**Background**

Survey contractors map open-cast mines, power lines and pipelines from sites with no runway. Multirotor drones reach only a small part of such a site on one charge. The contractors, and the firms that equip them, need an electric survey drone that takes off and lands vertically and cruises on a fixed wing. They transport it by van, rig it in the field and fit their own sensors.

**Goals**

- Carry up to 7.5 kg of payload.
- Fly for 220 minutes with a 0.9 kg camera, and hover for two minutes in the same flight.
- Cruise at 75 km/h or faster.
- Let the crew change any motor or wing with hand tools and no soldering.
- Let a person on the ground stop all motors without reaching past a propeller.

**Constraints**

- Take-off mass: 40 kg at most with full payload.
- Span 4.2 m and length 2.3 m at most, with the propellers turning.
- Each wing, packed with whatever stays on it: 2.1 m × 0.55 m at most.
- Gusts and landings: 3 g at full payload.
- Outdoor use, IP54.
- The usual camera has a body 84 × 110 × 80 mm and a lens 70 mm across that reaches 44 mm below it. It has four M4 threads on 60 × 80 mm and needs 12 V, 15 W. It must look straight down from behind a closed belly.
- Volume: 150 a year.
- Manufacturing cost: €14,000 at most, for a selling price near €30,000.

The maker is a light-aircraft and drone workshop with composite lay-up, machining, sheet work, plastics forming, printing and an assembly hall. Its suppliers offer castings, mouldings, extrusions, tube, springs, electronics and drives.

---

**What the flight asks for**

1. **Masses and loads.** I budget 27.5 kg empty of payload, so 28.4 kg with the camera and 35 kg with 7.5 kg. At 35 kg the weight is 343 N. At 3 g each wing carries 3 × 172 = 515 N.

2. **Energy.** I plan to cruise at 86 km/h on 720 W. That takes 720 × 3.67 = 2642 Wh. Two minutes of hover at 120 A and 44.4 V take 178 Wh. Two packs of 44.4 V and 36 Ah hold 3197 Wh and leave 12%.

**Hovering and cruising are different jobs**

3. **Separate drives.** Cruise thrust is about 720 W × 0.6 / 23.9 m/s = 18 N, a fifteenth of the weight with the camera. Tilting rotors would have to serve both loads with one propeller, and their tilt drives would be flight-critical. A tail-sitter would stand almost 2 m tall in the wind with its wing broadside. I use four fixed lift rotors and one pusher.

4. **Lift drives.** Four 27 inch propellers sweep 4π × 0.343² = 1.48 m². Ideal hover power is 3.3 kW, or 5.3 kW from the battery at 63% efficiency. At 3700 rpm each motor gives about 3 N m, against 4 N m rated. At 5200 rpm thrust rises by (5200/3700)² = 1.97, to 169 N per rotor. Direct drive needs no gearbox.

5. **Pusher.** About 610 W at 3600 rpm is 1.6 N m, against 4 N m rated. The motor sits behind the tail, so the nose is free for the pitot tube and compass.

6. **Tail.** An upright V, 37° above level, lifts the panels more than 100 mm over the rear rotor discs. A low flat tail would lie in their wash.

**A 3.8 m wing in a 2.1 m van**

7. **Wing joint.** The wing parts at the fuselage. Each panel is 1898 mm long with its spar. The 30 × 26 mm carbon spar slides into a sleeve that crosses the fuselage, so bending bypasses the shell. With elliptical lift, the root moment at 1 g is 172 N × 0.68 m = 117 N m. The section modulus is 1155 mm³, so stress is 101 MPa, or 304 MPa at 3 g. A sprung plate snaps into a grooved pin and holds the panel; a thumb button frees it.

8. **Folding booms.** Straight booms make the packed wing 1318 mm deep. Removable arms would add four loose drives and four connectors to each rigging. I fold each arm 90° outward, which brings the depth to about 460 mm. The pivots stand upright, so rotor thrust cannot swing an arm.

9. **Fold strength.** The front arm loads its fold with 169 N × 0.495 m = 84 N m. Two M5 draw screws at 3 N m give about 6 kN. Over the 23 mm collar radius that resists 138 N m. A sprung hook catches the arm before the screws go in.

**Skins: grams against hours**

10. **Formed shells.** Laminated sandwich is lighter. But 14 shells per aircraft are 2100 a year. At an assumed two hours each and €50/h, lay-up costs €1,400 per aircraft, a tenth of the cost aim. I vacuum-form ASA: 1.5 mm on the fuselage, 1 mm on the wing and 0.8 mm on the tail. The shapes must open toward the mould, so the fuselage splits at its centreline and the wing at its nose.

11. **Backing.** Thin ASA buckles, so in wing and tail routed foam cores back most of it, on webs at most 38 skin thicknesses apart. Carbon tubes carry the bending, and laser-cut plywood makes most ribs and the bulkheads.

12. **Fittings.** Some forty shapes are sintered in PA12, because a mould for each would not repay itself at this volume. Folds, saddles and pods need true bores, so they are milled in 6061. One fork and one knuckle serve all four folds.

**Standing on uneven ground**

13. **Legs.** A bent 7075 bow, 10 mm thick, carries the front and the ventral fin is the rear leg. With the centre of mass estimated 100 mm behind the wing's leading edge, the bow takes 86% of the weight, 147 N per foot. The moment at the saddle's edge is 147 × 0.254 = 37 N m. Through the bolt holes the modulus is 583 mm³, so 3 g gives 192 MPa on both feet and 384 MPa on one, below 7075's yield of about 500 MPa. An 8 mm bow would see 600 MPa on one foot. The bend's radius is 90 mm, nine thicknesses.

**Payload, power and control**

14. **Camera.** It hangs on four rubber buffers, with its lens 15 mm above a glass window. The 150 × 200 mm opening narrows to about 124 mm between its screw bosses and still passes the 122 × 164 mm carrier.

15. **Current.** All five motors at peak draw 408 A. Each pack feeds two copper bars through its own 250 A plug. A 125 A fuse on the plus bar guards the 8 AWG lead to each wing and to the pusher, which the 300 A pack fuses alone would let burn. A wing's peak is 153 A, so the fuse is a slow one that carries 160 A for a minute. Fused converters supply each servo separately.

16. **Surfaces.** An aileron's hinge moment is about 0.5 × 350 Pa × 0.042 m² × 0.056 m = 0.4 N m. The servo is rated 0.8 N m and stalls at 2.4 N m.

17. **Leads and hoses.** Wing leads lie in ducts in the foam. Looms run inside the booms with slack at each fold. Blind-mate plugs join wings, booms and tail panels. Hoses link the pitot tube and two static ports to the air-data sensor.

18. **Service and stopping.** A lift motor's plug passes through an 18 × 10 mm slot in its pod, so no joint is unsoldered. The pusher motor is replaced as a unit with its firewall and plug, held by four screws. A stop button under each wing tip lies 0.9 m outboard of the lift discs.

**Making**

- Vacuum-formed and routed: fuselage, wing and tail shells, nose, deck and hatches.
- Sawn from hollow ASA profile: ailerons and ruddervators.
- Laser-cut: plywood, pod lids, washers, horns, hooks and the bow.
- Milled: pods, forks, knuckles, saddles, caps and the firewall.
- Bought: carbon tube, motors, propellers, controllers, packs, servos, avionics and plugs.

**Assembly**

1. Thread hardpoint and ribs on the spars, drop in the cores, bond the upper skin, lay the leads in the ducts from below and bond the lower skin.
2. Fit servo, aileron, hinge rod and tip lens; build the tail panels alike.
3. Build the bulkheads, trays and electronics into one keel and close the sides round it.
4. Add nose, fin, pusher and landing bow.
5. Assemble the booms and bolt them under the wings.
6. In the field, plug in wings and tail, latch a stop button, load the camera and fit the propellers. Only then plug in the packs, close the hatches and release the button.

**Check against the brief**

- Payload 7.5 kg: not shown yet. The estimate of 38.3 kg is only 4% under the 40 kg limit, so weighing decides; mounting to be tested.
- 220 minutes: missed by estimate; to be tested. The plan depends on 720 W in cruise. With 12% in reserve at the mass below, (2813 − 199) Wh / 804 W gives 195 minutes.
- Cruise at 75 km/h: planned at 86 km/h; to be tested.
- Mass 40 kg: budget 35 kg, to be weighed. A piece-by-piece estimate gives 31.7 kg with the camera, so about 38 kg fully loaded. If cruise power rises in step, the energy reserve falls to about 1.5%. This is the price of formed skins and solid fittings. The autopilot lands with 12% left. To regain 220 minutes, skins and fittings must lose 3.3 kg, at extra cost; whether they can is still to be worked out.
- Span: met, 3.80 m of 4.2 m. Length: met, 2.03 m of 2.3 m over the turning propellers and 1.81 m from pitot tube to pusher.
- Packed wing: met, 1.90 × 0.46 m of 2.1 × 0.55 m.
- 3 g: the bow passes by calculation, with 420 MPa on one foot at 38 kg against a yield of about 500 MPa. The spar then sees 333 MPa; whether it holds must be worked out from the supplier's compressive strength for the tube. A landing on one foot, the joints, the fin and the tail are to be tested. At 38 kg the stresses rise by 9%. The upper skin may ripple near the root before 3 g; closer core webs or a thicker skin there must be sized before release.
- IP54: gaskets, wells and drains are provided; to be tested.
- Camera fit and supply: met, with M4 holes on 60 × 80 mm, 15 mm between lens and window, and 5 A at 12 V for the 1.25 A needed; the view of a very wide lens through the 72 mm opening is to be tested.
- Hand-tool service and ground stop: provided; to be tested with a crew.
- Cost: not costed. Formed skins, shared fold parts and mould-free fittings serve it. The sum against €14,000 needs quotes and hours, and those hours must also show whether the workshop can build 150 a year.
- Other weak spots: the pusher's tip passes 38 mm above level ground, so tall grass or a stone can strike it. To throw no stone, the autopilot holds the pusher still below 10 m, a height to be tested. A stopped blade that points down can still break on a stone at landing; longer legs, or a device that parks the blade level, must be designed. The two lift looms of a wing share its 125 A fuse. It opens on a short in either, but a lesser overload of one loom can still burn it. Against fire, each loom needs its own fuse, sized from its 10 AWG wire and 77 A peak; size and place are still to be worked out. The 14 AWG lead to the power board has only the 300 A pack fuses ahead of it, which would let it burn. It too needs its own fuse at the plus bar, of a size still to be worked out. Whether the fuses break the packs' short-circuit current is to be tested.

**To do next**

The model below has none of these changes; all hold up its release.

1. Give each lift loom, and the power board's lead, its own fuse.
2. Lighten skins and fittings, or ask the buyer whether 195 minutes will do.
3. Size closer core webs or a thicker upper skin near the wing root.
4. Design longer legs, or a device that parks the pusher's blade level.

design.py (build123d, millimetres) builds the pieces and their assembly, and ends with product, the parts list, where each made piece names the folder of its shop programs. Its other words: bodies: what moves as one, the first standing still; joins: how the copies of a body hold; joints: a tree, each at 0 in the pose drawn; stops: copies that meet at the end of a range; loops: pins that close a linkage; springs: their two ends; cables: drawn only; order: each copy with the way it comes from, and how far; show: about six seconds of the product at work; yearly: how many are made in a year; spec: the ratings, loads, sizes and flows of such a product; drives: what moves each axis; tools: tool points with their payload; balances: it walks, flies, swims or balances. Part 1 of 5:

FILE: design.py
"""JT-380 VTOL fixed-wing survey drone: four lift rotors on folding booms, a pusher and a V-tail.

x runs along the span (+x is the aircraft's left), y aft from the leading edge at the wing root, z up.
"""
import functools
import math

from build123d import *


# ---------------------------------------------------------------- sizes
GLUE = 0.1  # bond line
BUTT = 0.085  # half the bond line where two formed shells meet
SLIP, PRESS = 0.3, 0.02  # play of a tube in a printed socket; a reamed hole's grip on its pin
SEAM = 0.4  # gap each side of a hatch's edge
PLY, RIB = 4, 3  # plywood of frames and of ribs
CLEAR = {2.2: 2.4, 3: 3.4, 4: 4.5, 5: 5.5}  # clearance holes
PITCH = {3: 0.5, 4: 0.7, 5: 0.8}
INSERT_LENGTH = {3: 6, 4: 8}
HELD = -0.02  # a plug that its contacts hold

# y, top, chine x, chine z, side x, side z, bilge x, keel, rise of the bilge, chine blend, bilge blend
HULL_ROWS = [
    (-562, 336, 9, 333, 13, 323, 9, 310, 3, 4, 4),
    (-545, 359, 19, 353, 32, 324, 20, 293, 8, 8, 11),
    (-500, 391, 46, 383, 60, 330, 40, 279, 12, 12, 20),
    (-390, 438, 92, 425, 103, 350, 80, 268, 12, 16, 30),
    (-240, 472, 121, 457, 123, 360, 115, 262, 4, 18, 34),
    (-80, 493, 127, 479, 127, 365, 127, 260, 0, 19, 34),
    (110, 510, 127, 501, 127, 365, 127, 260, 0, 19, 34),
    (330, 481, 127, 468, 127, 365, 127, 260, 0, 19, 34),
    (530, 467, 107, 456, 107, 370, 103, 273, 1, 18, 32),
    (780, 458, 74, 451, 75, 378, 68, 299, 5, 16, 26),
    (960, 446, 57, 440, 59, 375, 49, 314, 9, 16, 20),
    (1122, 420, 40, 413, 50, 368, 37, 321, 9, 16, 16),
]
NOSE_Y, TAIL_Y, NOSE_Z, KEEL_Z = HULL_ROWS[0][0], HULL_ROWS[-1][0], HULL_ROWS[0][5], HULL_ROWS[6][7]
DEADRISE = 3  # degrees of V in the belly, which is the draft of the side moulds
SHELL, FAIRING_WALL = 1.5, 2
LIP_OUT, LIP_IN, LIP = SHELL + 0.15, 4, 12  # lips lie between these depths under the skin
GASKET_W, GASKET_T, GASKET_SEAT = 5, 1.5, SHELL + 1.05  # foam tape under each hatch, and the depth of its groove
CHINE = 2.45  # where the hatches end on a section, from 0 at the crown to 10 at the keel
NOSE_JOINT, DECK_FRONT, DECK_REAR, DECK_SILL, DECK_HALF = -391, -4, 330, 452, 104
FRONT_HATCH, REAR_HATCH = (NOSE_JOINT, 30), (DECK_REAR, 815)
HATCH_SCREWS = (-342, 584, 752)
HATCH_GRIP, HATCH_RIB = ((-371, -350), 7, 5), ((594, 742), 5, 2)  # ends, width, height
CROSSBAR, LEDGE, FRAME_DROP = 28, 8, 14  # hatch frames
SCOOP_FRONT, SCOOP_REAR, SCOOP_WIDTH, SCOOP_FLOOR = 985, 1089, 54, 404
SCOOP_WALL, SCOOP_SCREWS = 1.5, ((-12, 1075), (12, 1075))
HOOD, HOOD_Z, HOOD_WALL = ((1080, 31, 27), (1120, 26, 12)), 412, 2.5  # rows: y, half width, height
DRAINS, DRAIN_D = ((16, -100), (16, 330), (16, 950)), 4  # at the low end of each bay
PHASE_D, SERVO_CORE = 5, 1.6  # 10 and 20 AWG
GROMMET_Z, GROMMET_D, PHASE_WAYS, SERVO_WAY = 372, 24, ((-6.5, -3), (0, -3), (6.5, -3)), (3.5, 4)
PITOT_D, PITOT_OUT, PITOT_SHANK_D, PITOT_SHANK, PITOT_BARB, PITOT_BORE = 6, 41, 8, 14, 8, 3
PITOT_DRAIN, PITOT_DRAIN_D = 18, 1
STATIC_Y, STATIC_PART, STATIC_D, STATIC_LENGTH, HOSE_X = -200, 5.1, 6, 10, 98  # a static port in each side
PITOT_NOSE = [(PITOT_D / 2 - 1, PITOT_OUT), (PITOT_D / 2, PITOT_OUT - 3), (PITOT_D / 2, 16), (6, 7), (11, 1)]  # radius, height
PITOT_SHANK_END = [(2.1, -PITOT_SHANK - PITOT_BARB), (2.5, 1 - PITOT_SHANK - PITOT_BARB), (2.5, -PITOT_SHANK), (PITOT_SHANK_D / 2 - 0.5, -PITOT_SHANK),
                   (PITOT_SHANK_D / 2, 0.5 - PITOT_SHANK), (PITOT_SHANK_D / 2, 0), (PITOT_NOSE[-1][0], 0)]

BATTERY, BATTERY_X, BATTERY_FRONT = (90, 225, 132), 45.5, -280
BATTERY_STOP_Y = BATTERY_FRONT + BATTERY[1] + 3 + PLY / 2  # packs vary by 2 in length
STRAP_W, STRAP_T, STRAP_YS = 20, 1.5, (BATTERY_FRONT + 50, BATTERY_FRONT + 165)
BULKHEAD_YS = (BATTERY_FRONT - PLY / 2, 46, 314, 604, 768)
BATTERY_TRAY_Z, SHELF_Z, POWER_TRAY_Z, AVIONICS_TRAY_Z, NOSE_TRAY_Z = 285, 422, 300, 385, 380  # mid-planes
TAB = 24  # width of a tray's tabs
CLEAT, CLEAT_SCREWS = (60, 16, 12), 44
BRACKET_Y, BRACKET_SCREWS, TRAY_RAIL, TRAY_RAIL_X = 352, 62, (236, 20), 22
MAIN_PLUG_X, MAIN_PLUG_Z, MAIN_PLUG, MAIN_POLES = 98, 402, (16, 32), 15
SIGNAL_WAY = (104, 340)
BAY_Y, BAY, BAY_R, BAY_SCREWS, WINDOW_D = 180, (150, 200), 20, (68, 60), 80
DAMPER_D, DAMPER_H, DAMPER_GRID = 15, 15, (104, 144)
PAYLOAD_PLATE, CAMERA, CAMERA_GRID, LENS_D, LENS_LENGTH = (122, 164, 2), (84, 110, 80), (60, 80), 70, 44
BUS_BAR, BUS_YS, BUS_SCREWS, BUS_HOLDER = (140, 15, 3), {"+": 440, "-": 408}, 52, (144, 52, 10)
BUS_XS = {"battery": 62, "wing": 42, "centre": 10}  # each side of the middle; the centre pair serves the cruise controller and the board
LUG_T, LUG_REACH, LUG_HEIGHT, CLINCH_HOLE = 2, 11, 16, 6.4
# A bolt-on fuse leads from the plus bar to a landing of its own for the left wing, the right wing and the cruise drive
FUSE_PITCH, LANDING = 30, 12
FUSE_SPOTS = [(x, BUS_YS["+"] + FUSE_PITCH) for x in (BUS_XS["wing"], -BUS_XS["wing"], BUS_XS["centre"])]
BOARD, BOARD_Y, BOARD_SCREWS, SPACER = (124, 108, 1.6), 532, (112, 96), 12
BOARD_RAILS, BOARD_PITCH, BOARD_ROW = ("5 V B", "right wing", "right tail", "payload", "left tail", "left wing", "5 V A"), 16.5, 36
BOARD_PLUGS = {**{rail: ((k - 3) * BOARD_PITCH, BOARD_ROW) for k, rail in enumerate(BOARD_RAILS)}, "supply": (0, -45), "signals": (0, 48)}
AUTOPILOT, AUTOPILOT_Y = (46, 92, 32), 392
RECEIVER, RECEIVER_Y = (70, 70, 24), 486
RADIO, RADIO_Y = (50, 58, 18), 560
COMPASS, COMPASS_Y = (50, 50, 16), -420
# The cruise controller hangs through the belly, with its fins in the airstream
CRUISE_ESC, CRUISE_ESC_Y, CRUISE_ESC_FLANGE, CRUISE_ESC_SCREWS = (50, 80, 8), 705, (70, 90, 2), (61, 56)
COOLER_SEAT, COOLER_SLOPE, COOLER_FINS = 13, 6, 10
CRUISE_PLUG, CRUISE_PLUG_Y = (24, 11), 24
UNIT_SCREWS = 36  # pitch of the two screws under each electronic unit
AIRSPEED, AIRSPEED_Z = (24, 40, 12), 330

# Under the belly
ANTENNA_Y, ANTENNA_PART, ANTENNA_D, ANTENNA_LENGTH = 640, 9.5, 10, 125
PANEL_HOLE = 6.5  # for the antenna

# Wing, from its chord plane. Rows: span, leading edge, chord, thickness, camber (NACA 4416)
WING_Z, ROOT_X, TIP_X, HALF_SPAN = 467, 129, 1875, 1900
WING = ((ROOT_X, 0, 286, 45.8, 11.4), (TIP_X, 92, 194, 31, 7.8))
WING_SKIN, ROOT_FLANGE, ROOT_RIB = 1, 3, 14
TIP_ROWS = ((0, 0, 0, 1), (6, 1, 9, 0.95), (13, 2, 42, 0.8), (20, 5, 95, 0.55), (25, 12, 140, 0.2))  # out, back from the nose, in from the tail, share of the thickness
SPIGOT = 8
# Spars: y, z, diameter, wall, from, to
MAIN_SPAR, REAR_SPAR, OUTER_SPAR = (120, 9, 30, 2, 2, 1036), (218, 8, 16, 1, 75, 604), (147, 7.5, 20, 1.5, 828.5, 1790)
SLEEVE_D, SLEEVE_BORE = 34, 30.12
RIB_XS = (330, 830, 1028.5, 1280, 1530, 1779.5)
SPLICE_LENGTH, SPLICE_WALL = 40, 2
SPLICE_XS = (RIB_XS[1] + RIB + SPLICE_LENGTH / 2, RIB_XS[2] - RIB - SPLICE_LENGTH / 2)
AILERON = (1031, 1777)
AILERON_HINGE, AILERON_R, AILERON_ROD = (230, 5.8), 10, 4
AILERON_LUGS = (RIB_XS[3:5], 4.5)  # the ribs that carry the hinge rod between its ends, and the radius of their eyes
EYE_PLAY, FLAP_PLAY, PIN_PLAY = 0.05, 0.15, 0.05  # a hinge rod in its reamed eyes and in its surface; a pushrod in arm and horn
LUG_SLOTS, FLAP_END = (4, 8, 8), 1.5  # the first eye locates a surface, which grows with heat past the others and into the room at its ends
WING_SERVO = (1085, 194)
CORE_NOSE, CORE_END = 3, 262  # foam cores back the skins from this far behind the nose to this y
CORE_WEB, CORE_WINDOW, CORE_CORNER = 6, 38, 5  # webs along the span, at most 38 skin thicknesses apart, keep a skin flat to 0.35% of strain
STOP_SPOT, STOP_D = (1830, 172), 16  # a stop button under each tip, far from the propellers
WING_PLUG_Y, WING_PLUG_Z, WING_PLUG = 157, 10, (34, 15)
SOCKET_SCREW_X, SOCKET_SCREW_Z = 119, WING_PLUG_Z + WING_PLUG[1] / 2 + 10
LATCH_X, LATCH_Y, LATCH_Z, LATCH_PLATE, LATCH_TRAVEL = 113, 190, 9, (18, 3), 2
LATCH_PIN_D, LATCH_GROOVE_D, LATCH_PIN_TAIL, LATCH_THREAD = 8, 5, ROOT_RIB + 8, 11
LATCH_GROOVE = [ROOT_X - LATCH_X + way * (LATCH_PLATE[1] / 2 + SLIP) for way in (-1, 1)]
LATCH_PIN_HEAD = [(1.5, LATCH_GROOVE[1] + 7), (LATCH_PIN_D / 2, LATCH_GROOVE[1] + 1.5)]  # radius, height
LATCH_PIN_SHANK = [(1.9, -LATCH_PIN_TAIL), (2.5, 0.6 - LATCH_PIN_TAIL), (2.5, 0)]
LATCH_TOP, LATCH_BOTTOM, LATCH_DOWEL = 21, -10, 11  # from the pin's axis
SPRING_D, SPRING_WIRE, SPRING_COILS, SPRING_FREE, SPRING_FITTED = 6, 0.5, 6, 17, 12
HARDPOINT_W, HARDPOINT_YS, PAD_YS, PAD_Z, PAD_GROOVE, BOSS_D = 66, (72, 246), (86, 246), -16, 1, 16
BOOM_BOLTS, BOLT_GRIP, BOLT_WASHER, BOLT_SLEEVE_D = (55, 40), 7, (15, 1.2), 8  # M5 through the wing into each saddle
BOOM_PLUG, BOOM_PLUG_Y, BOOM_PLUG_Z = (17, 44), 166, 434

# Tail panel, from the nose of its root
TAIL_ROOT, TAIL_ANGLE, TAIL_SPAN, TAIL_CAP = (68, 820, 448), 37, 562, 13
TAIL = ((0, 0, 295, 29.5, 0), (TAIL_SPAN, 190, 105, 13.6, 0))
TAIL_SKIN, TAIL_FLANGE = 0.8, 2
TAIL_JOINER, TAIL_SPAR = (120, 0, 16, 1, -52, 170), (220, 0, 8, 1, -22, 548)
TAIL_RIB_XS = (164, 310, 430)
RUDDERVATOR, RUDDERVATOR_HINGE, RUDDERVATOR_R, RUDDERVATOR_ROD = (13, 548), (252, 0), 5.6, 3
RUDDERVATOR_LUGS = (TAIL_RIB_XS, 3.2)
TAIL_SERVO, TAIL_LOCK_X = (228, 156), -8
TAIL_PLUG_Y, TAIL_PLUG, TAIL_CABLE_HOLE = 152, (14, 7), 6
TAIL_DRAIN_XS = (14.5, 168)  # at the foot of the two bays that rain reaches along the servo's lead
FIN = ((0, 1050, 58, 14, 0), (345, 935, 183, 20, 0))  # rows upward from the floor
FIN_WALL, FIN_ROOM_END, FIN_TUBE_D, FIN_TUBES, FIN_SOCKET_Z = 1.5, 1098, 8, ((1072, 30), (1000, 270)), 344  # tubes: y, lower end

# Servo and linkage, from the output axis at the top of the case
SERVO, SERVO_OFFSET, SERVO_LUGS, SERVO_LUG_T = (33, 36, 15), -8, ((-9, -30), (-9, 14)), 2
SERVO_PLUG, SERVO_PLUG_X, SERVO_PLUG_LENGTH, SERVO_FLANK = (12, 5.5), -26, 6, SERVO_OFFSET + SERVO[1] / 2
SERVO_LEAD = SERVO_FLANK + SERVO_PLUG_LENGTH / 2
ARM, ARM_X, ARM_T, PUSHROD_D, PUSHROD_BEND = 24, 4.5, 3, 2.5, 4
KEEPER_D, KEEPER_T = 6.5, 1.2
PUSHROD_X, HORN_TONGUE = ARM_X + ARM_T / 2 + 0.2 + PUSHROD_BEND, (12, 24)

# Booms
BOOM_X, BOOM_Z, BOOM_D, BOOM_WALL, ROTOR_YS, FOLD_YS = 568, 408, 40, 1.5, (-485, 737), (10, 305)
SADDLE_YS, SADDLE_W, SADDLE_T, SADDLE_SCREWS, SADDLE_GAP, CAP_EAR = (98, 234), 64, 14, 53, 1, 9
SADDLE_TOP = WING_Z + PAD_Z + PAD_GROOVE - BOOM_Z
KEY_D, KEY_HOLE, FOLD_KEY_Y, POD_KEY_Y, POD_KEY_SEAT = 3, 3.1, 33, 80, 22.6  # a pin or a screw's tip clocks each tube in each clamp
COLLAR_D, SLIT = 46, 4
FOLD_LENGTH, FOLD_SHOULDER, FOLD_THROAT, BAR, FORK = 56, 3, 35, 20, 36
PIVOT_X, PIVOT_D, LUG_R, FOLD_SCREW, FOLD_RANGE = 34, 6, 8, (28.5, 44), 90
FORK_LENGTH, SLIT_END, GAP_FLOOR, CORNER = 20, 28, PIVOT_X - LUG_R - 2, 6.5
HOOK_AT, HOOK_T, HOOK_PIN_D, CATCH_Y, CATCH_D, HOOK_FLOOR, HOOK_RANGE = (-31, -14), 6, 4, 10, 5, -24.5, 13
HOOK_TAIL, HOOK_BACK, HOOK_SPRING_Y, SPRING_SEAT = 40, -12, -42, 2.5
HOOK_TOOTH = CATCH_Y - HOOK_AT[1] + CATCH_D / 2 + 0.1
HOOK_SPRING_D, HOOK_SPRING_WIRE, HOOK_SPRING_COILS, HOOK_SPRING_FREE, HOOK_SPRING_FITTED = 9, 0.8, 5, 19, 14
DRAW_SCREWS, DRAW_EAR, DRAW_LENGTH, DRAW_THREAD = ((-21, 19), (-21, -19)), 6, 30, (13, 17)  # two M5 draw the faces of a fold tight; the hook is their safety catch
POD_D, POD_WALL, POD_TOP, POD_NECK, POD_END, POD_THROAT = 88, 2.5, 4, 66, 118, 32
POD_EAR, POD_SCREW = (35.5, 92), (29, 105)  # an ear each side of the collar, out to this x and from this y
LID_T, LID_CIRCLE, LAMP_Z, PHASE_SLOT_Y = 2, 79, -13, 21
LIFT_ESC, LIFT_ESC_Y = (44, 54, 18), 0
LOOM_PLUG, LOOM_PLUG_Z, PHASE_PLUG, PHASE_PLUG_AT, PLUG_LENGTH, PLUG_NOSE = (22, 11), 10, (16, 8), (0, -15, 24), 10, 6
# Outrunners: bell diameter, height, stator diameter, stator height, base circle and screw, hub circle and screw
LIFT_MOTOR, CRUISE_MOTOR = (96, 41, 86, 18, 40, 4, 23, 3), (100, 50, 90, 22, 44, 5, 23, 4)
MOTOR_FOOT_D = 56
SHAFT_D, BEARING_D, BEARING_W, PILOT_D = 12, 24, 6, 10  # 6901 bearings
# Propellers: hub diameter, hub thickness, pitch; blade rows of radius, chord, thickness
LIFT_PROP = (38, 9, 224, ((12, 27, 7), (40, 30, 7), (75, 54, 6), (115, 72, 5.5), (170, 66, 5), (230, 52, 4), (290, 37, 3), (330, 26, 2), (343, 20, 1.5)))
PUSHER_PROP = (44, 20, 406, ((12, 30, 14), (45, 32, 14), (95, 50, 11), (150, 62, 9), (200, 58, 7), (250, 48, 5.5), (295, 36, 4), (320, 26, 3), (330, 14, 2)))
ROTOR_ANGLES, PUSHER_ANGLE, WASHER_D, WASHER_T, PUSHER_WASHER_T = (28, -22), 22, 34, 2, 3
THRUST_Z, FIREWALL_D, FIREWALL_T, FIREWALL_PILOT = HULL_ROWS[-1][5], 86, 3, 1
# The firewall's spigot slides into the tail ring, and four screws from the sides hold it; they are uneven, so it goes in one way up
FIREWALL_SPIGOT, FIREWALL_ROOM, FIREWALL_DEPTH, RING_LENGTH = (72, 64, 14), (60, 58, 11), 14, 18
FIREWALL_SCREWS, FIREWALL_SEAT, HEAD_ROOM = ((-14, -8), (10, -8)), 42.5, 8.5
MOTOR_PLUG, MOTOR_PLUG_LENGTH = (10, 20), 14

GEAR_Y, BOW_TOP, BOW_T, BOW_W, BOW_TIP_W, BOW_FLAT, BOW_R, BOW_ANGLE = -60, 254, 10, 46, 22, 40, 90, 48
GEAR_BOLTS, FOOT_D, FOOT_LENGTH, FOOT_SOCKET = (52, 30), 28, 56, 4
GEAR_PLATE, GEAR_PLATE_Z = (70, 46, 6), 275
BOW_KNEE = (BOW_FLAT + (BOW_R + BOW_T / 2) * math.sin(math.radians(BOW_ANGLE)),
            BOW_TOP - BOW_T / 2 - (BOW_R + BOW_T / 2) * (1 - math.cos(math.radians(BOW_ANGLE))))
LEG = (BOW_KNEE[1] - FOOT_D / 2) / math.sin(math.radians(BOW_ANGLE))

X, Y, Z = Vector(1, 0, 0), Vector(0, 1, 0), Vector(0, 0, 1)
FAR = 2000
CUT, KEEP = Mode.SUBTRACT, Mode.INTERSECT


# ---------------------------------------------------------------- features
def seat(at, axis):
    """A place at a point, with its z along the axis."""
    return Plane(origin=at, z_dir=axis).location


def point(place, *at):
    return (place * Pos(*at)).position


def way_of(place, *way):
    return point(place, *way) - place.position


def rod(at, axis, d, length, mode=Mode.ADD):
    add(Solid.make_cylinder(d / 2, length, Plane(origin=at, z_dir=axis)), mode=mode)


def hole(at, axis, d, depth):
    rod(at, axis, d, depth, CUT)


def block(xs, ys, zs, mode=Mode.ADD):
    (x0, x1), (y0, y1), (z0, z1) = sorted(xs), sorted(ys), sorted(zs)
    add(Solid.make_box(x1 - x0, y1 - y0, z1 - z0, Plane((x0, y0, z0))), mode=mode)


def about(middle, size):
    return middle - size / 2, middle + size / 2


ALL = about(0, 2 * FAR)


def prism(face, plane, start, end):
    """A flat outline, laid on the plane and drawn along its normal from start to end."""
    return Solid.extrude(plane.offset(start) * face.faces()[0], plane.z_dir * (end - start))


def outline(corners):
    """A face from corners (x, y) or (x, y, radius)."""
    face = Face(Wire.make_polygon([c[:2] for c in corners]))
    for x, y, radius in (c for c in corners if len(c) == 3):
        face = face.fillet_2d(radius, [face.vertices().sort_by_distance((x, y, 0))[0]])
    return face if face.normal_at().Z > 0 else -face


def rounded(xs, ys, radius):
    return outline([(x, y, radius) for x, y in ((xs[0], ys[0]), (xs[1], ys[0]), (xs[1], ys[1]), (xs[0], ys[1]))])


def symmetric(corners):
    """A face from the corners of its +x half."""
    return outline([*corners, *((-c[0], *c[1:]) for c in reversed(corners))])


def grid(size, middle=(0, 0)):
    return [(x, y) for x in about(middle[0], size[0]) for y in about(middle[1], size[1])]


def circle_of(d, count=4, start=45):
    return [(d / 2 * math.cos(a), d / 2 * math.sin(a)) for a in (math.radians(start + 360 * k / count) for k in range(count))]


def centred(size, radius):
    return rounded(about(0, size[0]), about(0, size[1]), radius)


def insert_hole(place, size):
    """The hole for a heat-set insert whose top is at the place, with room for the screw's tip."""
    plane = Plane(place)
    hole(plane.origin + plane.z_dir, -plane.z_dir, size + 1, INSERT_LENGTH[size] + 4)


def lead_in(at, axis, d, depth):
    """A chamfer at the mouth of a bore that runs along the axis."""
    add(Solid.make_cone(d / 2 + depth, d / 2, depth, Plane(origin=at, z_dir=axis)), mode=CUT)


def mirrored(left):
    with BuildPart() as right:
        add(left.mirror(Plane.YZ))
    return right.part


def turned(profile):
    """A solid of revolution about z from (radius, z) corners."""
    with BuildPart() as part:
        with BuildSketch(Plane.XZ):
            add(outline(profile))
        revolve(axis=Axis.Z)
    return part.part


def plate(face, thickness):
    """A flat piece, with its mid-plane at z = 0."""
    with BuildPart() as part:
        extrude(face, thickness / 2, both=True)
    return part.part


def between(rows, at):
    """A row at any station, on curves that pass through the given rows and never overshoot them."""
    def rate(i):
        return [(b - a) / (rows[i + 1][0] - rows[i][0]) for a, b in zip(rows[i][1:], rows[i + 1][1:])]

    def slope(i):
        if i in (0, len(rows) - 1):
            return rate(min(i, len(rows) - 2))
        return [2 * p * q / (p + q) if p * q > 0 else 0 for p, q in zip(rate(i - 1), rate(i))]

    k = max(min(sum(r[0] <= at for r in rows) - 1, len(rows) - 2), 0)
    h = rows[k + 1][0] - rows[k][0]
    t = (at - rows[k][0]) / h
    return [(1 + 2 * t) * (1 - t) ** 2 * a + t * (1 - t) ** 2 * h * p + t * t * (3 - 2 * t) * b + t * t * (t - 1) * h * q
            for a, b, p, q in zip(rows[k][1:], rows[k + 1][1:], slope(k), slope(k + 1))]


def curve(points):
    return Edge.make_spline(points, parameters=list(range(len(points))))


# ---------------------------------------------------------------- the fuselage's lines
def station(y):
    """Stations crowd toward the nose, which rounds it."""
    return math.sqrt(y - NOSE_Y + 4)


def stations(y0, y1):
    """The sections of a loft, with two more close to each end."""
    count = max(4, round(station(y1) - station(y0)), round((y1 - y0) / 30))
    steps = [0.1, 0.4, *range(1, count), count - 0.4, count - 0.1]
    return [y0, *((station(y0) + (station(y1) - station(y0)) * k / count) ** 2 + NOSE_Y - 4 for k in steps), y1]


@functools.cache
def hull_net(y):
    """The control points x + iz of the half section at y, from the crown to the keel."""
    top, cx, cz, sx, sz, bx, keel, rise, chine_blend, bilge_blend = between([(station(r[0]), *r[1:]) for r in HULL_ROWS], station(y))
    vee = math.tan(math.radians(DEADRISE)) * bx
    crown, chine, side = complex(0.45 * cx, top - 0.2 * (top - cz)), complex(cx, cz), complex(sx, sz)
    bilge, belly = complex(bx, keel + vee + rise), complex(0.4 * bx, keel + 0.4 * vee + 0.1 * rise)

    def toward(a, b, blend):
        return a + (b - a) * min(blend / abs(b - a), 0.62)

    return [-crown.conjugate(), 1j * top, crown, toward(chine, crown, chine_blend), chine, toward(chine, side, chine_blend), side,
            toward(bilge, side, bilge_blend), bilge, toward(bilge, belly, bilge_blend), belly, 1j * keel, 2j * keel - belly]


def hull_frame(y, u):
    """The point of the skin at y, u (0 crown, 10 keel), and its outward normal."""
    def point(y, u):
        k = max(min(int(u), 9), 0)
        t = u - k
        weights = ((1 - t) ** 3, 3 * t ** 3 - 6 * t * t + 4, -3 * t ** 3 + 3 * t * t + 3 * t + 1, t ** 3)
        return sum(p * w for p, w in zip(hull_net(y)[k:], weights)) / 6

    here, across = point(y, u), 1j * (point(y, u + 0.01) - point(y, u - 0.01))
    across /= abs(across)
    flare = ((point(y + 0.1, u) - point(y - 0.1, u)) / across).real / 0.2
    return Vector(here.real, y, here.imag), Vector(across.real, -flare, across.imag).normalized()


def hull_point(y, u, inset=0.0):
    """The point in the same section that lies inset under the skin."""
    point, normal = hull_frame(y, u)
    depth = inset / (1 - normal.Y ** 2)
    if u == 10:
        return Vector(0, y, point.Z - inset / normal.Z)
    return Vector(point.X - normal.X * depth, y, point.Z - normal.Z * depth)


def hull_wire(y, inset):
    half = [hull_point(y, k / 2, inset) for k in range(21)]
    other = [Vector(-p.X, y, p.Z) for p in half]
    return Wire([curve(other[:15:-1]), curve(other[16:0:-1] + half[:17]), curve(half[16:])])


@functools.cache
def hull(inset, y0, y1):
    """All of the fuselage from y0 to y1 that lies deeper than inset."""
    return Solid.make_loft([hull_wire(y, inset) for y in stations(y0, y1)])


def on_hull(y, u=0, inset=0.0):
    """A place on the skin, or inset under it, with z pointing outward."""
    point, normal = hull_frame(y, u)
    return Plane(origin=point - normal * inset, x_dir=Y.cross(normal), z_dir=normal).location


def hatch_plan(y0, y1, margin):
    """The opening between the chines from y0 to y1, wider by the margin."""
    edge = [(hull_point(y, CHINE).X + margin, y) for y in stations(y0, y1)]
    left, right = Edge.make_spline(edge), Edge.make_spline([(-x, y) for x, y in reversed(edge)])
    return Face(Wire([left, Edge.make_line(left @ 1, right @ 0), right, Edge.make_line(right @ 1, left @ 0)]))


def over_hatch(y0, y1, margin):
    return prism(hatch_plan(y0, y1, margin), Plane.XY, 395, FAR)


def belly_layer(plan, z0, z1):
    """The part of a plan that lies between two heights above the belly's V."""
    rise = 100 * math.tan(math.radians(DEADRISE))
    vee = outline([(-100, KEEL_Z + z0 + rise), (0, KEEL_Z + z0), (100, KEEL_Z + z0 + rise), (100, KEEL_Z + z1 + rise), (0, KEEL_Z + z1), (-100, KEEL_Z + z1 + rise)])
    return prism(vee, Plane.XZ, *ALL) & prism(plan, Plane.XY, 0, FAR)


def on_belly(x, y, inset=0.0):
    """A place on the flat of the belly, with z pointing outward."""
    return Pos(0, y, KEEL_Z) * Rot(0, -math.copysign(DEADRISE, x), 0) * Pos(x, 0, inset) * Rot(180, 0, 0)


def bay_plan(margin):
    return rounded(about(0, BAY[0] + 2 * margin), about(BAY_Y, BAY[1] + 2 * margin), BAY_R + margin)


# ---------------------------------------------------------------- aerofoils
def foil_row(rows, x):
    """Leading edge, chord, thickness and camber at x."""
    share = (x - rows[0][0]) / (rows[1][0] - rows[0][0])
    return [a + (b - a) * share for a, b in zip(rows[0][1:], rows[1][1:])]


def foil_point(row, t, inset=0.0, edge=1.1):
    """The point y + iz of a NACA four-digit section; t runs from -1 (lower trailing edge) round the nose to 1."""
    def point(t):
        nose, chord, thickness, camber = row
        s = t * t
        half = 5 * thickness * (0.2969 * abs(t) - 0.126 * s - 0.3516 * s ** 2 + 0.2843 * s ** 3 - 0.1036 * s ** 4) + edge * s
        return complex(nose + chord * s, camber * (1 - ((s - 0.4) / (0.4 if s < 0.4 else 0.6)) ** 2) + math.copysign(half, t))

    along = point(t + 1e-4) - point(t - 1e-4)
    return point(t) - 1j * inset * along / abs(along)


def foil_z(rows, x, y, side, inset=0.0):
    """Height of the upper (1) or lower (-1) surface."""
    row = foil_row(rows, x)
    return foil_point(row, side * math.sqrt((y - row[0]) / row[1])).imag - side * inset


def foil_face(row, inset=0.0, cut=None, edge=1.1):
    """The section, inset under the skin and cut off at a y."""
    end = math.sqrt((cut - row[0]) / row[1]) if cut else 1
    points = [foil_point(row, end * k / 16, inset, edge) for k in range(-16, 17)]
    ends = [complex(row[0] + row[1] * end ** 2, p.imag) for p in (points[0], points[-1])]
    around = curve([(p.real, p.imag) for p in (ends[0], *points[1:-1], ends[1])])
    return -Face(Wire([around, Edge.make_line(around @ 1, around @ 0)]))


def foil_body(rows, x0, x1, inset=0.0, cut=None):
    return Solid.make_loft([(Plane.YZ.offset(x) * foil_face(foil_row(rows, x), inset, cut)).outer_wire() for x in (x0, x1)], ruled=True)


def skin_line(rows, x, side, inset):
    """Points of one surface at x, from the bond line at the nose to the trailing edge."""
    row = foil_row(rows, x)
    points = [foil_point(row, side * k / 20, inset) for k in range(21)]
    return [Vector(x, row[0] + inset, side * BUTT), *(Vector(x, p.real, p.imag) for p in points[1:-1]), Vector(x, row[0] + row[1], points[-1].imag)]


def skin(rows, x0, x1, side, wall):
    sections = [(curve(skin_line(rows, x, side, 0)), curve(skin_line(rows, x, side, wall))) for x in (x0, x1)]
    return Solid.make_loft([Wire([o, Edge.make_line(o @ 1, i @ 1), i.reversed(), Edge.make_line(i @ 0, o @ 0)]) for o, i in sections], ruled=True)


def spar_socket(spar, x0, x1):
    """Room for a panel's second tube: close in height, with more play along the chord."""
    height = spar[2] + SLIP
    return prism(rounded(about(spar[0], height + 2 * SLIP), about(spar[1], height), height / 2 - 0.01), Plane.YZ, x0, x1)


def spar_hole(spar, x0=-FAR, x1=FAR, play=GLUE * 2):
    hole((x0, *spar[:2]), X, spar[2] + play, x1 - x0)


# ---------------------------------------------------------------- frames of reference
WING_AT = Pos(0, 0, WING_Z)
TAIL_AT = Pos(TAIL_ROOT) * Rot(0, -TAIL_ANGLE, 0)
FIN_AT = Rot(0, -90, 0)
ACROSS_X, ACROSS_Y = Plane.YZ.location, Plane.XZ.location
FIREWALL_AT = Pos(0, TAIL_Y, THRUST_Z) * Rot(-90, 0, 0)
GEAR_AT = Pos(0, GEAR_Y, 0)
TAIL_LOCK = Pos(TAIL_LOCK_X, TAIL_JOINER[0], foil_z(TAIL, 0, TAIL_JOINER[0], 1))
ANTENNA_AT = on_hull(ANTENNA_Y, ANTENNA_PART)
BAY_SCREW_SPOTS = grid([2 * v for v in BAY_SCREWS], (0, BAY_Y))
STATIC_AT = on_hull(STATIC_Y, STATIC_PART)
COOLER_AT = Pos(0, CRUISE_ESC_Y, hull_point(CRUISE_ESC_Y, 10).Z + COOLER_SEAT) * Rot(COOLER_SLOPE, 0, 0)
FIREWALL_SEATS = [FIREWALL_AT * seat((side * FIREWALL_SEAT, *at), X * side) for side in (1, -1) for at in FIREWALL_SCREWS]
MOTOR_PLUG_AT = FIREWALL_AT * Pos(PHASE_SLOT_Y, 0, -MOTOR_PLUG_LENGTH)


def twin(place, even="x"):
    """The place of the copy on the aircraft's right, for a piece that is even (or mirrored) in its own x, y or z."""
    plane = Plane(place)
    origin, x_dir, z_dir = (Vector(-v.X, v.Y, v.Z) for v in (plane.origin, plane.x_dir, plane.z_dir))
    return Plane(origin, -x_dir if even == "x" else x_dir, -z_dir if even == "z" else z_dir).location


def both(*places, even="x"):
    """The places on the left, then those on the right."""
    return [*places, *(twin(p, even) for p in places)]


# ---------------------------------------------------------------- fuselage skin
def deck_notch(inset=0.0):
    """The cut-out in each side for its wing root, seen from the side."""
    front, rear, sill = DECK_FRONT + inset, DECK_REAR - inset, DECK_SILL + inset
    return outline([(front, sill, 8 - inset), (rear, sill, 8 - inset), (rear, 600), (front, 600)])


def top_opening():
    plan = hatch_plan(NOSE_JOINT - 6, REAR_HATCH[1] + SEAM, SEAM)
    return plan.fillet_2d(1.6, plan.vertices().group_by(Axis.Y)[-1])


def scoop_plan(margin):
    half = SCOOP_WIDTH / 2 + margin
    return symmetric([(half, SCOOP_FRONT - margin, 4 + margin), (half, SCOOP_REAR + margin, half - 2)])


def cooler_plan():
    return rounded(about(0, CRUISE_ESC[0] + 2), about(CRUISE_ESC_Y + 1.5, CRUISE_ESC[1] + 4), 4)


def gasket_band(span, play=0.0):
    """The strip just inside a hatch's edge."""
    outer, inner = (over_hatch(span[0] + inset, span[1] - inset, -inset) for inset in (1.5 - play, 1.5 + GASKET_W + play))
    return outer - inner


@functools.cache
def gasket_groove(span):
    return gasket_band(span, 0.3) - hull(GASKET_SEAT, *span)


FIN_NOTCH = FIN_TUBE_D + 0.6
TAIL_HOLES = ((TAIL_JOINER[0], TAIL_JOINER[2] + 0.8), (TAIL_PLUG_Y, TAIL_CABLE_HOLE))


@functools.cache
def fuselage_side():
    with BuildPart() as side:
        add(hull(0, NOSE_JOINT, TAIL_Y))
        add(hull(SHELL, NOSE_JOINT - 1, TAIL_Y + 1), mode=CUT)
        block((BUTT, FAR), ALL, ALL, KEEP)
        add([prism(top_opening(), Plane.XY, 395, FAR), prism(scoop_plan(SEAM), Plane.XY, 395, FAR), prism(deck_notch(), Plane.YZ, 50, FAR)], mode=CUT)
        add([prism(plan, Plane.XY, 0, FIN_SOCKET_Z) for plan in (bay_plan(SEAM), cooler_plan())], mode=CUT)
        for y in about(GEAR_Y, GEAR_BOLTS[1]):
            hole((GEAR_BOLTS[0] / 2, y, KEEL_Z - 5), Z, 6, 15)
        for y, _ in FIN_TUBES:
            hole((0, y, 0), Z, FIN_NOTCH, FIN_SOCKET_Z)
        for spot in DRAINS:
            hole((*spot, 0), Z, DRAIN_D, FIN_SOCKET_Z)
        for place in FIREWALL_SEATS[:2]:
            hole(place.position, X, HEAD_ROOM, 20)
        with Locations(STATIC_AT):
            Cylinder(STATIC_D / 2 + GLUE, 10, mode=CUT)
        for y, d in TAIL_HOLES:
            hole(point(TAIL_AT, 0, y, 0), way_of(TAIL_AT, -1, 0, 0), d, 40)
    return side.part


def make_left_side():
    with BuildPart() as side:
        add(fuselage_side())
        with Locations(ANTENNA_AT):
            Cylinder(PANEL_HOLE / 2, 10, mode=CUT)
    return side.part


def make_right_side():
    return mirrored(fuselage_side())


def make_nose_cone():
    with BuildPart() as nose:
        add(hull(0, NOSE_Y, NOSE_JOINT - 2 * BUTT))
        add(hull(SHELL, NOSE_Y + SHELL, NOSE_JOINT + 1), mode=CUT)
        hole((0, NOSE_Y, NOSE_Z), Y, PITOT_SHANK_D + GLUE, PITOT_SHANK)
    return nose.part


def lining(y0, y1):
    """A layer just under the skin, that joints and hatches lie on."""
    return hull(LIP_OUT, y0, y1) - hull(LIP_IN, y0 - 1, y1 + 1)


def make_nose_ring():
    """Joins the nose cone to the sides."""
    with BuildPart() as ring:
        add(lining(*about(NOSE_JOINT, 2 * LIP)))
        add(gasket_groove(FRONT_HATCH), mode=CUT)
    return ring.part


def make_pitot_tube():
    with BuildPart() as probe:
        add(turned([(PITOT_BORE / 2, PITOT_OUT), *PITOT_NOSE, *reversed(PITOT_SHANK_END), (PITOT_BORE / 2, -PITOT_SHANK - PITOT_BARB)]))
        hole((0, 0, PITOT_DRAIN), -Y, PITOT_DRAIN_D, PITOT_D)
    return probe.part


@functools.cache
def make_left_tail_fairing():
    """The stub that a tail panel plugs into; it is bonded onto the skin."""
    with BuildPart() as stub:
        add(prism(foil_face(TAIL[0][1:]), Plane.YZ, -50, 0))
        add(prism(foil_face(TAIL[0][1:], FAIRING_WALL, 245), Plane.YZ, -51, -3), mode=CUT)
        for y, z, d, *_ in (TAIL_JOINER, TAIL_SPAR):
            rod((-1, y, z), -X, d + 7, 45)
        spar_hole(TAIL_JOINER, -49, 1, SLIP)
        add(spar_socket(TAIL_SPAR, -49, 1), mode=CUT)
        for y, z, d, *_ in (TAIL_JOINER, TAIL_SPAR):
            lead_in((0, y, z), -X, d + SLIP, 1)
        block((-1, -14), about(TAIL_PLUG_Y, TAIL_PLUG[0] + 4), about(0, TAIL_PLUG[1] + 4))
        plug_hole(TAIL_PLUG_Y, 0, TAIL_PLUG, -15, 1)
        rod(TAIL_LOCK.position + Z * 0.3, -Z, 9, 6)
        hole(TAIL_LOCK.position + Z * 2, -Z, 4, 12)
        add(TAIL_AT.inverse() * hull(-GLUE, TAIL_ROOT[1] - 20, TAIL_Y), mode=CUT)
    return stub.part


def make_right_tail_fairing():
    return mirrored(make_left_tail_fairing())


def make_tail_bridge():
    """Ties the two tail joiners together, and walls the wet tail off from the dry bays."""
    y, z, d, _, end, _ = TAIL_JOINER
    at, inward = point(TAIL_AT, 0, y, z), way_of(TAIL_AT, -1, 0, 0)
    with BuildPart() as bridge:
        block((0, 70), about(at.Y, 5), (406, 460))
        block((0, 70), about(at.Y, 2), (KEEL_Z, 410))
        rod(at, inward, d + 6, 4 - end)
        hole(at, inward, d + SLIP, 1 - end)
        mirror(about=Plane.YZ)
        hole((0, at.Y - 5, GROMMET_Z), Y, GROMMET_D + GLUE, 10)
        add(hull(SHELL + GLUE, at.Y - 30, at.Y + 30), mode=KEEP)
    return bridge.part


def make_fin_block():
    """Takes the fin's two tubes; a web at each leads side loads into the skin."""
    (rear, _), (front, _) = FIN_TUBES
    with BuildPart() as socket_:
        block(about(0, 16), (front - 8, rear + 8), (KEEL_Z, FIN_SOCKET_Z + 2))
        add(prism(rounded((front + 8, rear - 8), (FIN_SOCKET_Z - 18, FAR), 6), Plane.YZ, *ALL), mode=CUT)
        for y in (front, rear):
            block(about(0, 140), about(y, 3), (KEEL_Z, FIN_SOCKET_Z + 2))
            hole((0, y, FIN_SOCKET_Z), -Z, FIN_TUBE_D + 2 * GLUE, 60)
            for x in (-13, 13):  # water runs through to the drains
                hole((x, y - 3, hull_point(y, 10, SHELL).Z + 1.5), Y, 7, 6)
        add(hull(SHELL + GLUE, front - 20, TAIL_Y), mode=KEEP)
    return socket_.part


def make_tail_ring():
    """Takes the firewall's spigot and the socket for the motor's plug; its two arms hold the air scoop."""
    top, front, face = SCOOP_FLOOR - SCOOP_WALL, TAIL_Y - RING_LENGTH, Plane(FIREWALL_AT)
    width, height, radius = FIREWALL_SPIGOT
    with BuildPart() as ring:
        add(hull(SHELL + GLUE, front, TAIL_Y))
        add(prism(centred(FIREWALL_ROOM[:2], FIREWALL_ROOM[2]), face, -RING_LENGTH, 0), mode=CUT)
        for x, y in SCOOP_SCREWS:
            rod((x, y, top), -Z, 9, 10)
            add(prism(outline([(y, top - 8), (front + 3, top - 8), (front + 3, top + 7), (SCOOP_REAR + 6, top), (y, top)]), Plane.YZ, *about(x, 7)))
            insert_hole(Pos(x, y, top), 3)
        add(prism(rounded((PHASE_SLOT_Y - MOTOR_PLUG[0] / 2 - 2, width / 2), about(0, MOTOR_PLUG[1] + 4), 3), face, -2 * MOTOR_PLUG_LENGTH, -FIREWALL_DEPTH))
        add(prism(centred([size + 2 * GLUE for size in MOTOR_PLUG], 2), Plane(MOTOR_PLUG_AT), -MOTOR_PLUG_LENGTH, 0), mode=CUT)
        add(prism(centred((width + SLIP, height + SLIP), radius), face, -FIREWALL_DEPTH - SLIP, 0), mode=CUT)
        chamfer(ring.faces().sort_by(Axis.Y)[-1].inner_wires()[0].edges(), 0.8)
        for place in map(Plane, FIREWALL_SEATS):
            hole(place.origin, place.z_dir, HEAD_ROOM, 10)
            hole(place.origin, -place.z_dir, CLEAR[4], 10)
    return ring.part


def make_air_scoop():
    """A sunken inlet that leads cooling air to the pusher motor."""
    top = hull_point(SCOOP_FRONT, 0).Z - 4

    def above_ramp(drop):
        return prism(outline([(SCOOP_FRONT - 1, top - drop), (SCOOP_REAR - 20, SCOOP_FLOOR - drop), (SCOOP_REAR + 1, SCOOP_FLOOR - drop),
                              (SCOOP_REAR + 1, FAR), (SCOOP_FRONT - 1, FAR)]), Plane.YZ, *ALL)

    with BuildPart() as scoop:
        add(prism(scoop_plan(0), Plane.XY, 0, 500) & above_ramp(SCOOP_WALL))
        add(hull(0, SCOOP_FRONT - 10, TAIL_Y), mode=KEEP)
        add(prism(scoop_plan(-SCOOP_WALL), Plane.XY, 0, 500) & above_ramp(0), mode=CUT)
        for x in (-12, 0, 12):
            block(about(x, 10), (SCOOP_REAR - 18, FAR), (SCOOP_FLOOR + 2, SCOOP_FLOOR + 14), CUT)
        for x, y in SCOOP_SCREWS:
            hole((x, y, SCOOP_FLOOR + 1), -Z, CLEAR[3], 5)
    return scoop.part


def make_scoop_hood():
    """The arch over the back of the inlet."""
    def dome(rows):
        return Solid.make_loft([Wire.make_ellipse(half, height, Plane((0, y, HOOD_Z), x_dir=X, z_dir=Y)) for y, half, height in rows], ruled=True)

    mouth, half, height = HOOD[0]
    with BuildPart() as hood:
        add(dome(HOOD))
        add([dome(((mouth - 1, half - HOOD_WALL, height - HOOD_WALL), (SCOOP_REAR + 3, half - 9, height - 11))), hull(-GLUE, mouth - 20, TAIL_Y)], mode=CUT)
    return hood.part

@functools.cache
def make_left_wing_root():
    """The shoulder of the fuselage, with the stub, sockets and latch housing for one wing."""
    y0, y1, pin = DECK_FRONT - LIP, DECK_REAR + LIP, Vector(LATCH_X, LATCH_Y, LATCH_Z)
    drain, screw_at = pin + Z * (LATCH_BOTTOM - SPRING_FITTED + 2.5), Vector(SOCKET_SCREW_X, WING_PLUG_Y, SOCKET_SCREW_Z)
    with BuildPart() as lips:
        add(hull(LIP_OUT, y0, y1))
        block((DECK_HALF - LEDGE, FAR), ALL, (DECK_SILL - LIP, FAR), KEEP)
        add(hull(LIP_IN, y0 - 1, y1 + 1), mode=CUT)
        block((DECK_HALF + 3, FAR), (FRONT_HATCH[1] + LEDGE, DECK_REAR - LEDGE), (DECK_SILL + 4, FAR), CUT)
        add(over_hatch(y0 - 2, FRONT_HATCH[1] - LIP, -LEDGE), mode=CUT)
        add([gasket_groove(FRONT_HATCH), gasket_groove(REAR_HATCH)], mode=CUT)
    with BuildPart() as bosses:
        add(prism(foil_face(WING[0][1:], 1.5, 262), Plane.YZ, ROOT_X - 6, ROOT_X - 3))
        rod((ROOT_X - 4, *MAIN_SPAR[:2]), -X, SLEEVE_D + 5, 26)
        rod((ROOT_X - 4, *REAR_SPAR[:2]), -X, REAR_SPAR[2] + 5, ROOT_X - 1 - REAR_SPAR[4])
        block((ROOT_X - 20, ROOT_X - 4), about(WING_PLUG_Y, WING_PLUG[0] + 4), about(WING_PLUG_Z, WING_PLUG[1] + 4))
        rod(drain, X, 7, ROOT_X - 3 - LATCH_X)
        block((LATCH_X - 14, ROOT_X - 4.5), about(LATCH_Y, LATCH_PLATE[0] + 5), (LATCH_Z + LATCH_BOTTOM - SPRING_FITTED - 3, LATCH_Z + 10))
    with BuildPart() as wells:  # their walls rise into the skin, and keep the rain at the button and at the screw out of the bay
        block((LATCH_X - 8, ROOT_X - 4.5), about(LATCH_Y, LATCH_PLATE[0] + 5), (WING_Z + LATCH_Z, FAR))
        rod((SOCKET_SCREW_X, WING_PLUG_Y, WING_Z + WING_PLUG_Z), Z, 9, 40)
        add(hull(SHELL, y0, y1), mode=KEEP)
    with BuildPart() as bores:
        rod((0, *MAIN_SPAR[:2]), X, SLEEVE_D + 2 * GLUE, ROOT_X + 1)
        add(spar_socket(REAR_SPAR, REAR_SPAR[4] - 1, ROOT_X + 1))
        add(prism(rounded(about(WING_PLUG_Y, WING_PLUG[0] + 2 * GLUE), about(WING_PLUG_Z, WING_PLUG[1] + 2 * GLUE), 2), Plane.YZ, ROOT_X - 21, ROOT_X + 1))
        block(about(LATCH_X, LATCH_PLATE[1] + 0.4), about(LATCH_Y, LATCH_PLATE[0] + 0.5), (LATCH_Z + LATCH_BOTTOM - LATCH_TRAVEL - 1, FAR))
        rod(pin + Z * (LATCH_BOTTOM - SPRING_FITTED), Z, SPRING_D + 0.6, 100)
        rod(pin - X * 12, X, LATCH_PIN_D + 2 * SLIP, 40)
        rod(pin + Z * LATCH_DOWEL - X * 6, X, 3 + GLUE, 40)
        rod(drain, X, 4, 40)  # the latch's well is closed toward the bay, and drains under the wing
        rod(screw_at, Z, 6.5, 20)
        rod(screw_at, -Z, 4, SOCKET_SCREW_Z - WING_PLUG_Z)
    with BuildPart() as root:
        add(hull(0, y0, y1))
        add(prism(deck_notch(GLUE), Plane.YZ, DECK_HALF + GLUE, FAR), mode=KEEP)
        add([hull(FAIRING_WALL, y0, y1), over_hatch(y0, FRONT_HATCH[1], SEAM)], mode=CUT)
        add(WING_AT * prism(foil_face(WING[0][1:]), Plane.YZ, ROOT_X - 22, ROOT_X) - hull(SHELL, y0, y1))
        add(lips.part)
        add(WING_AT * bosses.part)
        add(wells.part)
        add(WING_AT * bores.part, mode=CUT)
        lead_in(point(WING_AT, ROOT_X, *REAR_SPAR[:2]), -X, REAR_SPAR[2] + SLIP, 1.5)
    return root.part


def make_right_wing_root():
    return mirrored(make_left_wing_root())


DECK = (FRONT_HATCH[1], DECK_REAR - GLUE)


def make_deck():
    """The fixed top of the fuselage between the hatches."""
    with BuildPart() as deck:
        add(hull(0, *DECK))
        block(about(0, 2 * DECK_HALF), ALL, (DECK_SILL, FAR), KEEP)
        add(hull(SHELL, DECK[0] - 1, DECK[1] + 1), mode=CUT)
    return deck.part


def deck_lip(y0, y1):
    """Bonded under the deck's edge; a hatch lies on it and hooks beneath it."""
    with BuildPart() as lip:
        add(lining(y0, y1))
        block(about(0, 2 * (DECK_HALF - LEDGE - GLUE)), ALL, (DECK_SILL, FAR), KEEP)
        add(gasket_groove(FRONT_HATCH if y0 < FRONT_HATCH[1] else REAR_HATCH), mode=CUT)
    return lip.part


def make_front_deck_lip():
    return deck_lip(FRONT_HATCH[1] - LIP, FRONT_HATCH[1] + LEDGE)


def make_rear_deck_lip():
    return deck_lip(DECK_REAR - LEDGE, DECK_REAR + LIP)


def hatch(span, screws):
    y0, y1 = span[0] + SEAM, span[1] - SEAM
    with BuildPart() as cover:
        add(hull(0, y0, y1))
        add(over_hatch(y0 - 2, y1 + 2, -SEAM), mode=KEEP)
        add(hull(SHELL, y0 - 1, y1 + 1), mode=CUT)
        with Locations([on_hull(y) for y in screws]):
            Cylinder(CLEAR[4] / 2, 10, mode=CUT)
    return cover.part


def make_front_hatch():
    return hatch(FRONT_HATCH, HATCH_SCREWS[:1])


def make_rear_hatch():
    return hatch(REAR_HATCH, HATCH_SCREWS[1:])


def gasket(span):
    with BuildPart() as tape:
        add(gasket_band(span) & hull(SHELL, *span))
        add(hull(SHELL + GASKET_T, span[0] - 1, span[1] + 1), mode=CUT)
    return tape.part


def crown_rib(ends, width, height):
    """Bonded along the crown of a hatch."""
    with BuildPart() as ridge:
        add(prism(rounded(about(0, width), ends, width / 2 - 0.01), Plane.XY, 395, FAR) & hull(-height, ends[0] - 10, ends[1] + 10))
        add(hull(-GLUE, ends[0] - 11, ends[1] + 11), mode=CUT)
    return ridge.part


def make_hatch_grip():
    return crown_rib(*HATCH_GRIP)


def make_hatch_rib():
    return crown_rib(*HATCH_RIB)


def make_hatch_tongue():
    """Bonded under a hatch, it reaches beneath the deck's lip."""
    drop = LIP_IN - LIP_OUT + 0.5
    with BuildPart() as tongue:
        with BuildSketch(Plane.YZ):
            add(outline([(-12, 0), (10, 0), (11, -drop - 1.6), (24, -drop), (26, -drop - 0.8), (26, -drop - 2.2), (8, -drop - 4), (-12, -1.5)]))
        extrude(amount=10, both=True)
    return tongue.part


def hatch_frame(y0, y1, openings, screw_y=None):
    """Rails under the hatch's edges, and a crossbar with the boss for its screw."""
    sill = Edge.make_spline([(y, hull_point(y, CHINE).Z - FRAME_DROP) for y in stations(y0 - 2, y1 + 2)])
    above = Face(Wire([sill, *Wire.make_polygon([sill @ 1, (y1 + 2, FAR), (y0 - 2, FAR), sill @ 0], close=False).edges()]))
    with BuildPart() as frame:
        add(hull(LIP_OUT, y0, y1))
        add(prism(above, Plane.YZ, -FAR if screw_y else 0, FAR), mode=KEEP)
        add(hull(LIP_IN, y0 - 1, y1 + 1), mode=CUT)
        add([over_hatch(*ys, -LEDGE) for ys in openings], mode=CUT)
        add(gasket_groove(FRONT_HATCH if y0 < FRONT_HATCH[1] else REAR_HATCH), mode=CUT)
        if screw_y:
            boss = Plane(on_hull(screw_y, 0, LIP_IN - 1))
            rod(boss.origin, -boss.z_dir, 11, 12)
            insert_hole(on_hull(screw_y, 0, LIP_OUT), 4)
    return frame.part


CROSSBARS = [about(y, CROSSBAR) for y in HATCH_SCREWS]


def make_battery_hatch_frame():
    return hatch_frame(NOSE_JOINT + LIP + GLUE, CROSSBARS[0][1], [(NOSE_JOINT, CROSSBARS[0][0])], HATCH_SCREWS[0])


@functools.cache
def make_left_hatch_rail():
    return hatch_frame(CROSSBARS[0][1] + GLUE, DECK_FRONT - LIP - GLUE, [(CROSSBARS[0][0], DECK_FRONT)])


def make_right_hatch_rail():
    return mirrored(make_left_hatch_rail())


def make_avionics_hatch_frame():
    return hatch_frame(DECK_REAR + LIP + GLUE, CROSSBARS[1][1], [(DECK_REAR, CROSSBARS[1][0])], HATCH_SCREWS[1])


def make_aft_hatch_frame():
    return hatch_frame(CROSSBARS[1][1] + GLUE, REAR_HATCH[1] + LIP, [(CROSSBARS[1][0], CROSSBARS[2][0]), (CROSSBARS[2][1], REAR_HATCH[1] - LEDGE)], HATCH_SCREWS[2])


def make_belly_frame():
    """The rim of the payload opening."""
    with BuildPart() as frame:
        add(belly_layer(bay_plan(13), SHELL + GLUE, SHELL + 2.6))
        add(prism(bay_plan(-6), Plane.XY, 0, FAR), mode=CUT)
        for x, y in BAY_SCREW_SPOTS:
            boss = Plane(on_belly(x, y, SHELL + 2 * GLUE))
            rod(boss.origin, -boss.z_dir, 11, 10)
            insert_hole(boss.location, 3)
    return frame.part


def make_belly_cover():
    """Closes the payload bay and carries the camera's window."""
    with BuildSketch() as ribs:
        add(bay_plan(-14))
        for dy, length in ((-69, 30), (0, 104), (69, 30)):
            add(rounded(about(0, BAY[0] - 32), about(BAY_Y + dy, length), 4), mode=CUT)
    with BuildPart() as cover:
        add(belly_layer(bay_plan(0), 0, SHELL + GLUE))
        add(belly_layer(ribs.sketch, 1, 6))
        rod((0, BAY_Y, KEEL_Z - 1), Z, WINDOW_D + 6, 7)
        hole((0, BAY_Y, 0), Z, WINDOW_D - 8, FAR)
        hole((0, BAY_Y, KEEL_Z + 2), Z, WINDOW_D + 1, 10)
        with Locations([on_belly(x, y) for x, y in BAY_SCREW_SPOTS]):
            Cylinder(CLEAR[3] / 2, 10, mode=CUT)
    return cover.part


def make_cooler_frame():
    """Bonded round the opening in the belly; the cruise controller is bedded on it in silicone."""
    level = Plane(COOLER_AT)
    with BuildPart() as frame:
        add(prism(centred([size + 2 for size in CRUISE_ESC_FLANGE[:2]], 5), level, -2 * COOLER_SEAT, 0))
        add(hull(SHELL + GLUE, *about(CRUISE_ESC_Y, 120)), mode=KEEP)
        add(prism(centred([size + 2 * SLIP for size in CRUISE_ESC[:2]], 3), level, -2 * COOLER_SEAT, 1), mode=CUT)
        for x, y in grid(CRUISE_ESC_SCREWS):
            hole(point(COOLER_AT, x, y, 0), -level.z_dir, 4, INSERT_LENGTH[3] + 1.5)
    return frame.part


def make_ventral_fin():
    """The fin is also the rear leg."""
    with BuildPart() as room:
        add(FIN_AT * foil_body(FIN, 22, FIN[1][0] + 1, FIN_WALL, FIN_ROOM_END))
        for y, end in FIN_TUBES:
            block(ALL, about(y, FIN_TUBE_D + 2.6), (end - 10, FAR), CUT)
    with BuildPart() as fin:
        add(FIN_AT * foil_body(FIN, 0, FIN[1][0]))
        add(room.part, mode=CUT)
        for y, end in FIN_TUBES:
            hole((0, y, end - 1), Z, FIN_TUBE_D + 2 * GLUE, FAR)
        add(prism(outline([(FIN[0][1] - 12, -1), (FIN[0][1] + 18, -1), (FIN[0][1] + 4, 7, 14), (FIN[0][1] - 12, 50)]), Plane.YZ, *ALL), mode=CUT)
        add(hull(-GLUE, FIN[1][1] - 20, TAIL_Y), mode=CUT)
    return fin.part


# ---------------------------------------------------------------- bulkheads and trays
def hull_face(y, inset):
    """The room across the fuselage for a bulkhead whose mid-plane is at y."""
    faces = [Face(Plane.XZ.offset(-at).to_local_coords(hull_wire(at, inset))) for at in about(y, PLY)]
    return min(faces, key=lambda face: face.area)


def tab_slots(z, xs):
    with Locations([(x, z) for x in xs]):
        Rectangle(TAB + SLIP, PLY + SLIP, mode=CUT)


def signal_ways():
    with Locations([(side * SIGNAL_WAY[0], SIGNAL_WAY[1]) for side in (1, -1)]):
        Circle(5, mode=CUT)


def bulkhead_outline(y, top, arch=False):
    """Bonded to the sides up to top; with an arch it also carries the deck."""
    with BuildSketch() as web:
        add(hull_face(y, SHELL + GLUE) & rounded(ALL, (0, top), 1))
        if arch:
            add(hull_face(y, SHELL + 1.2 * GLUE) & rounded(about(0, 2 * (DECK_HALF - LEDGE - 0.5)), (top - 10, FAR), 1))
    return web.sketch


def make_nose_bulkhead():
    with BuildSketch() as web:
        add(bulkhead_outline(BULKHEAD_YS[0], 424))
        tab_slots(BATTERY_TRAY_Z, (-40, 40))
        for xs in ((-84, -22), (22, 84)):
            add(rounded(xs, (305, 404), 14), mode=CUT)
        with Locations([(side * HOSE_X, STATIC_AT.position.Z) for side in (1, -1)]):
            Circle(3, mode=CUT)
        signal_ways()
    return plate(web.sketch, PLY)


def make_main_bulkhead():
    with BuildSketch() as web:
        add(bulkhead_outline(BULKHEAD_YS[1], DECK_SILL - LIP - 2, arch=True))
        tab_slots(BATTERY_TRAY_Z, (-40, 40))
        tab_slots(SHELF_Z, (-50, 50))
        add(rounded((-80, 80), (304, 402), 20), mode=CUT)
        for side in (1, -1):
            add(rounded(about(side * MAIN_PLUG_X, MAIN_PLUG[0] + 2 * GLUE), about(MAIN_PLUG_Z, MAIN_PLUG[1] + 2 * GLUE), 2), mode=CUT)
            add(rounded(about(side * 52, 60), (440, 480), 12), mode=CUT)
        signal_ways()
    return plate(web.sketch, PLY)


def make_rear_bulkhead():
    with BuildSketch() as web:
        add(bulkhead_outline(BULKHEAD_YS[2], DECK_SILL - LIP - 2, arch=True))
        tab_slots(SHELF_Z, (-50, 50))
        tab_slots(POWER_TRAY_Z, (-40, 40))
        add(rounded((-84, 84), (316, 370), 16), mode=CUT)
        add(rounded((-70, 70), (436, 464), 10), mode=CUT)
        for side in (1, -1):
            add(rounded(about(side * MAIN_PLUG_X, 12), about(MAIN_PLUG_Z, MAIN_POLES + 12), 5.9), mode=CUT)
        signal_ways()
    return plate(web.sketch, PLY)


def make_aft_bulkhead():
    with BuildSketch() as web:
        add(bulkhead_outline(BULKHEAD_YS[3], 420))
        tab_slots(POWER_TRAY_Z, (-40, 40))
        add(rounded((-40, 40), (AVIONICS_TRAY_Z - PLY / 2 - SLIP, FAR), 6), mode=CUT)
        add(rounded((-70, 70), (316, 364), 12), mode=CUT)
    return plate(web.sketch, PLY)


def make_tail_bulkhead():
    with BuildSketch() as web:
        add(bulkhead_outline(BULKHEAD_YS[4], 420))
        add(rounded((-54, 54), (330, FAR), 16), mode=CUT)
    return plate(web.sketch, PLY)
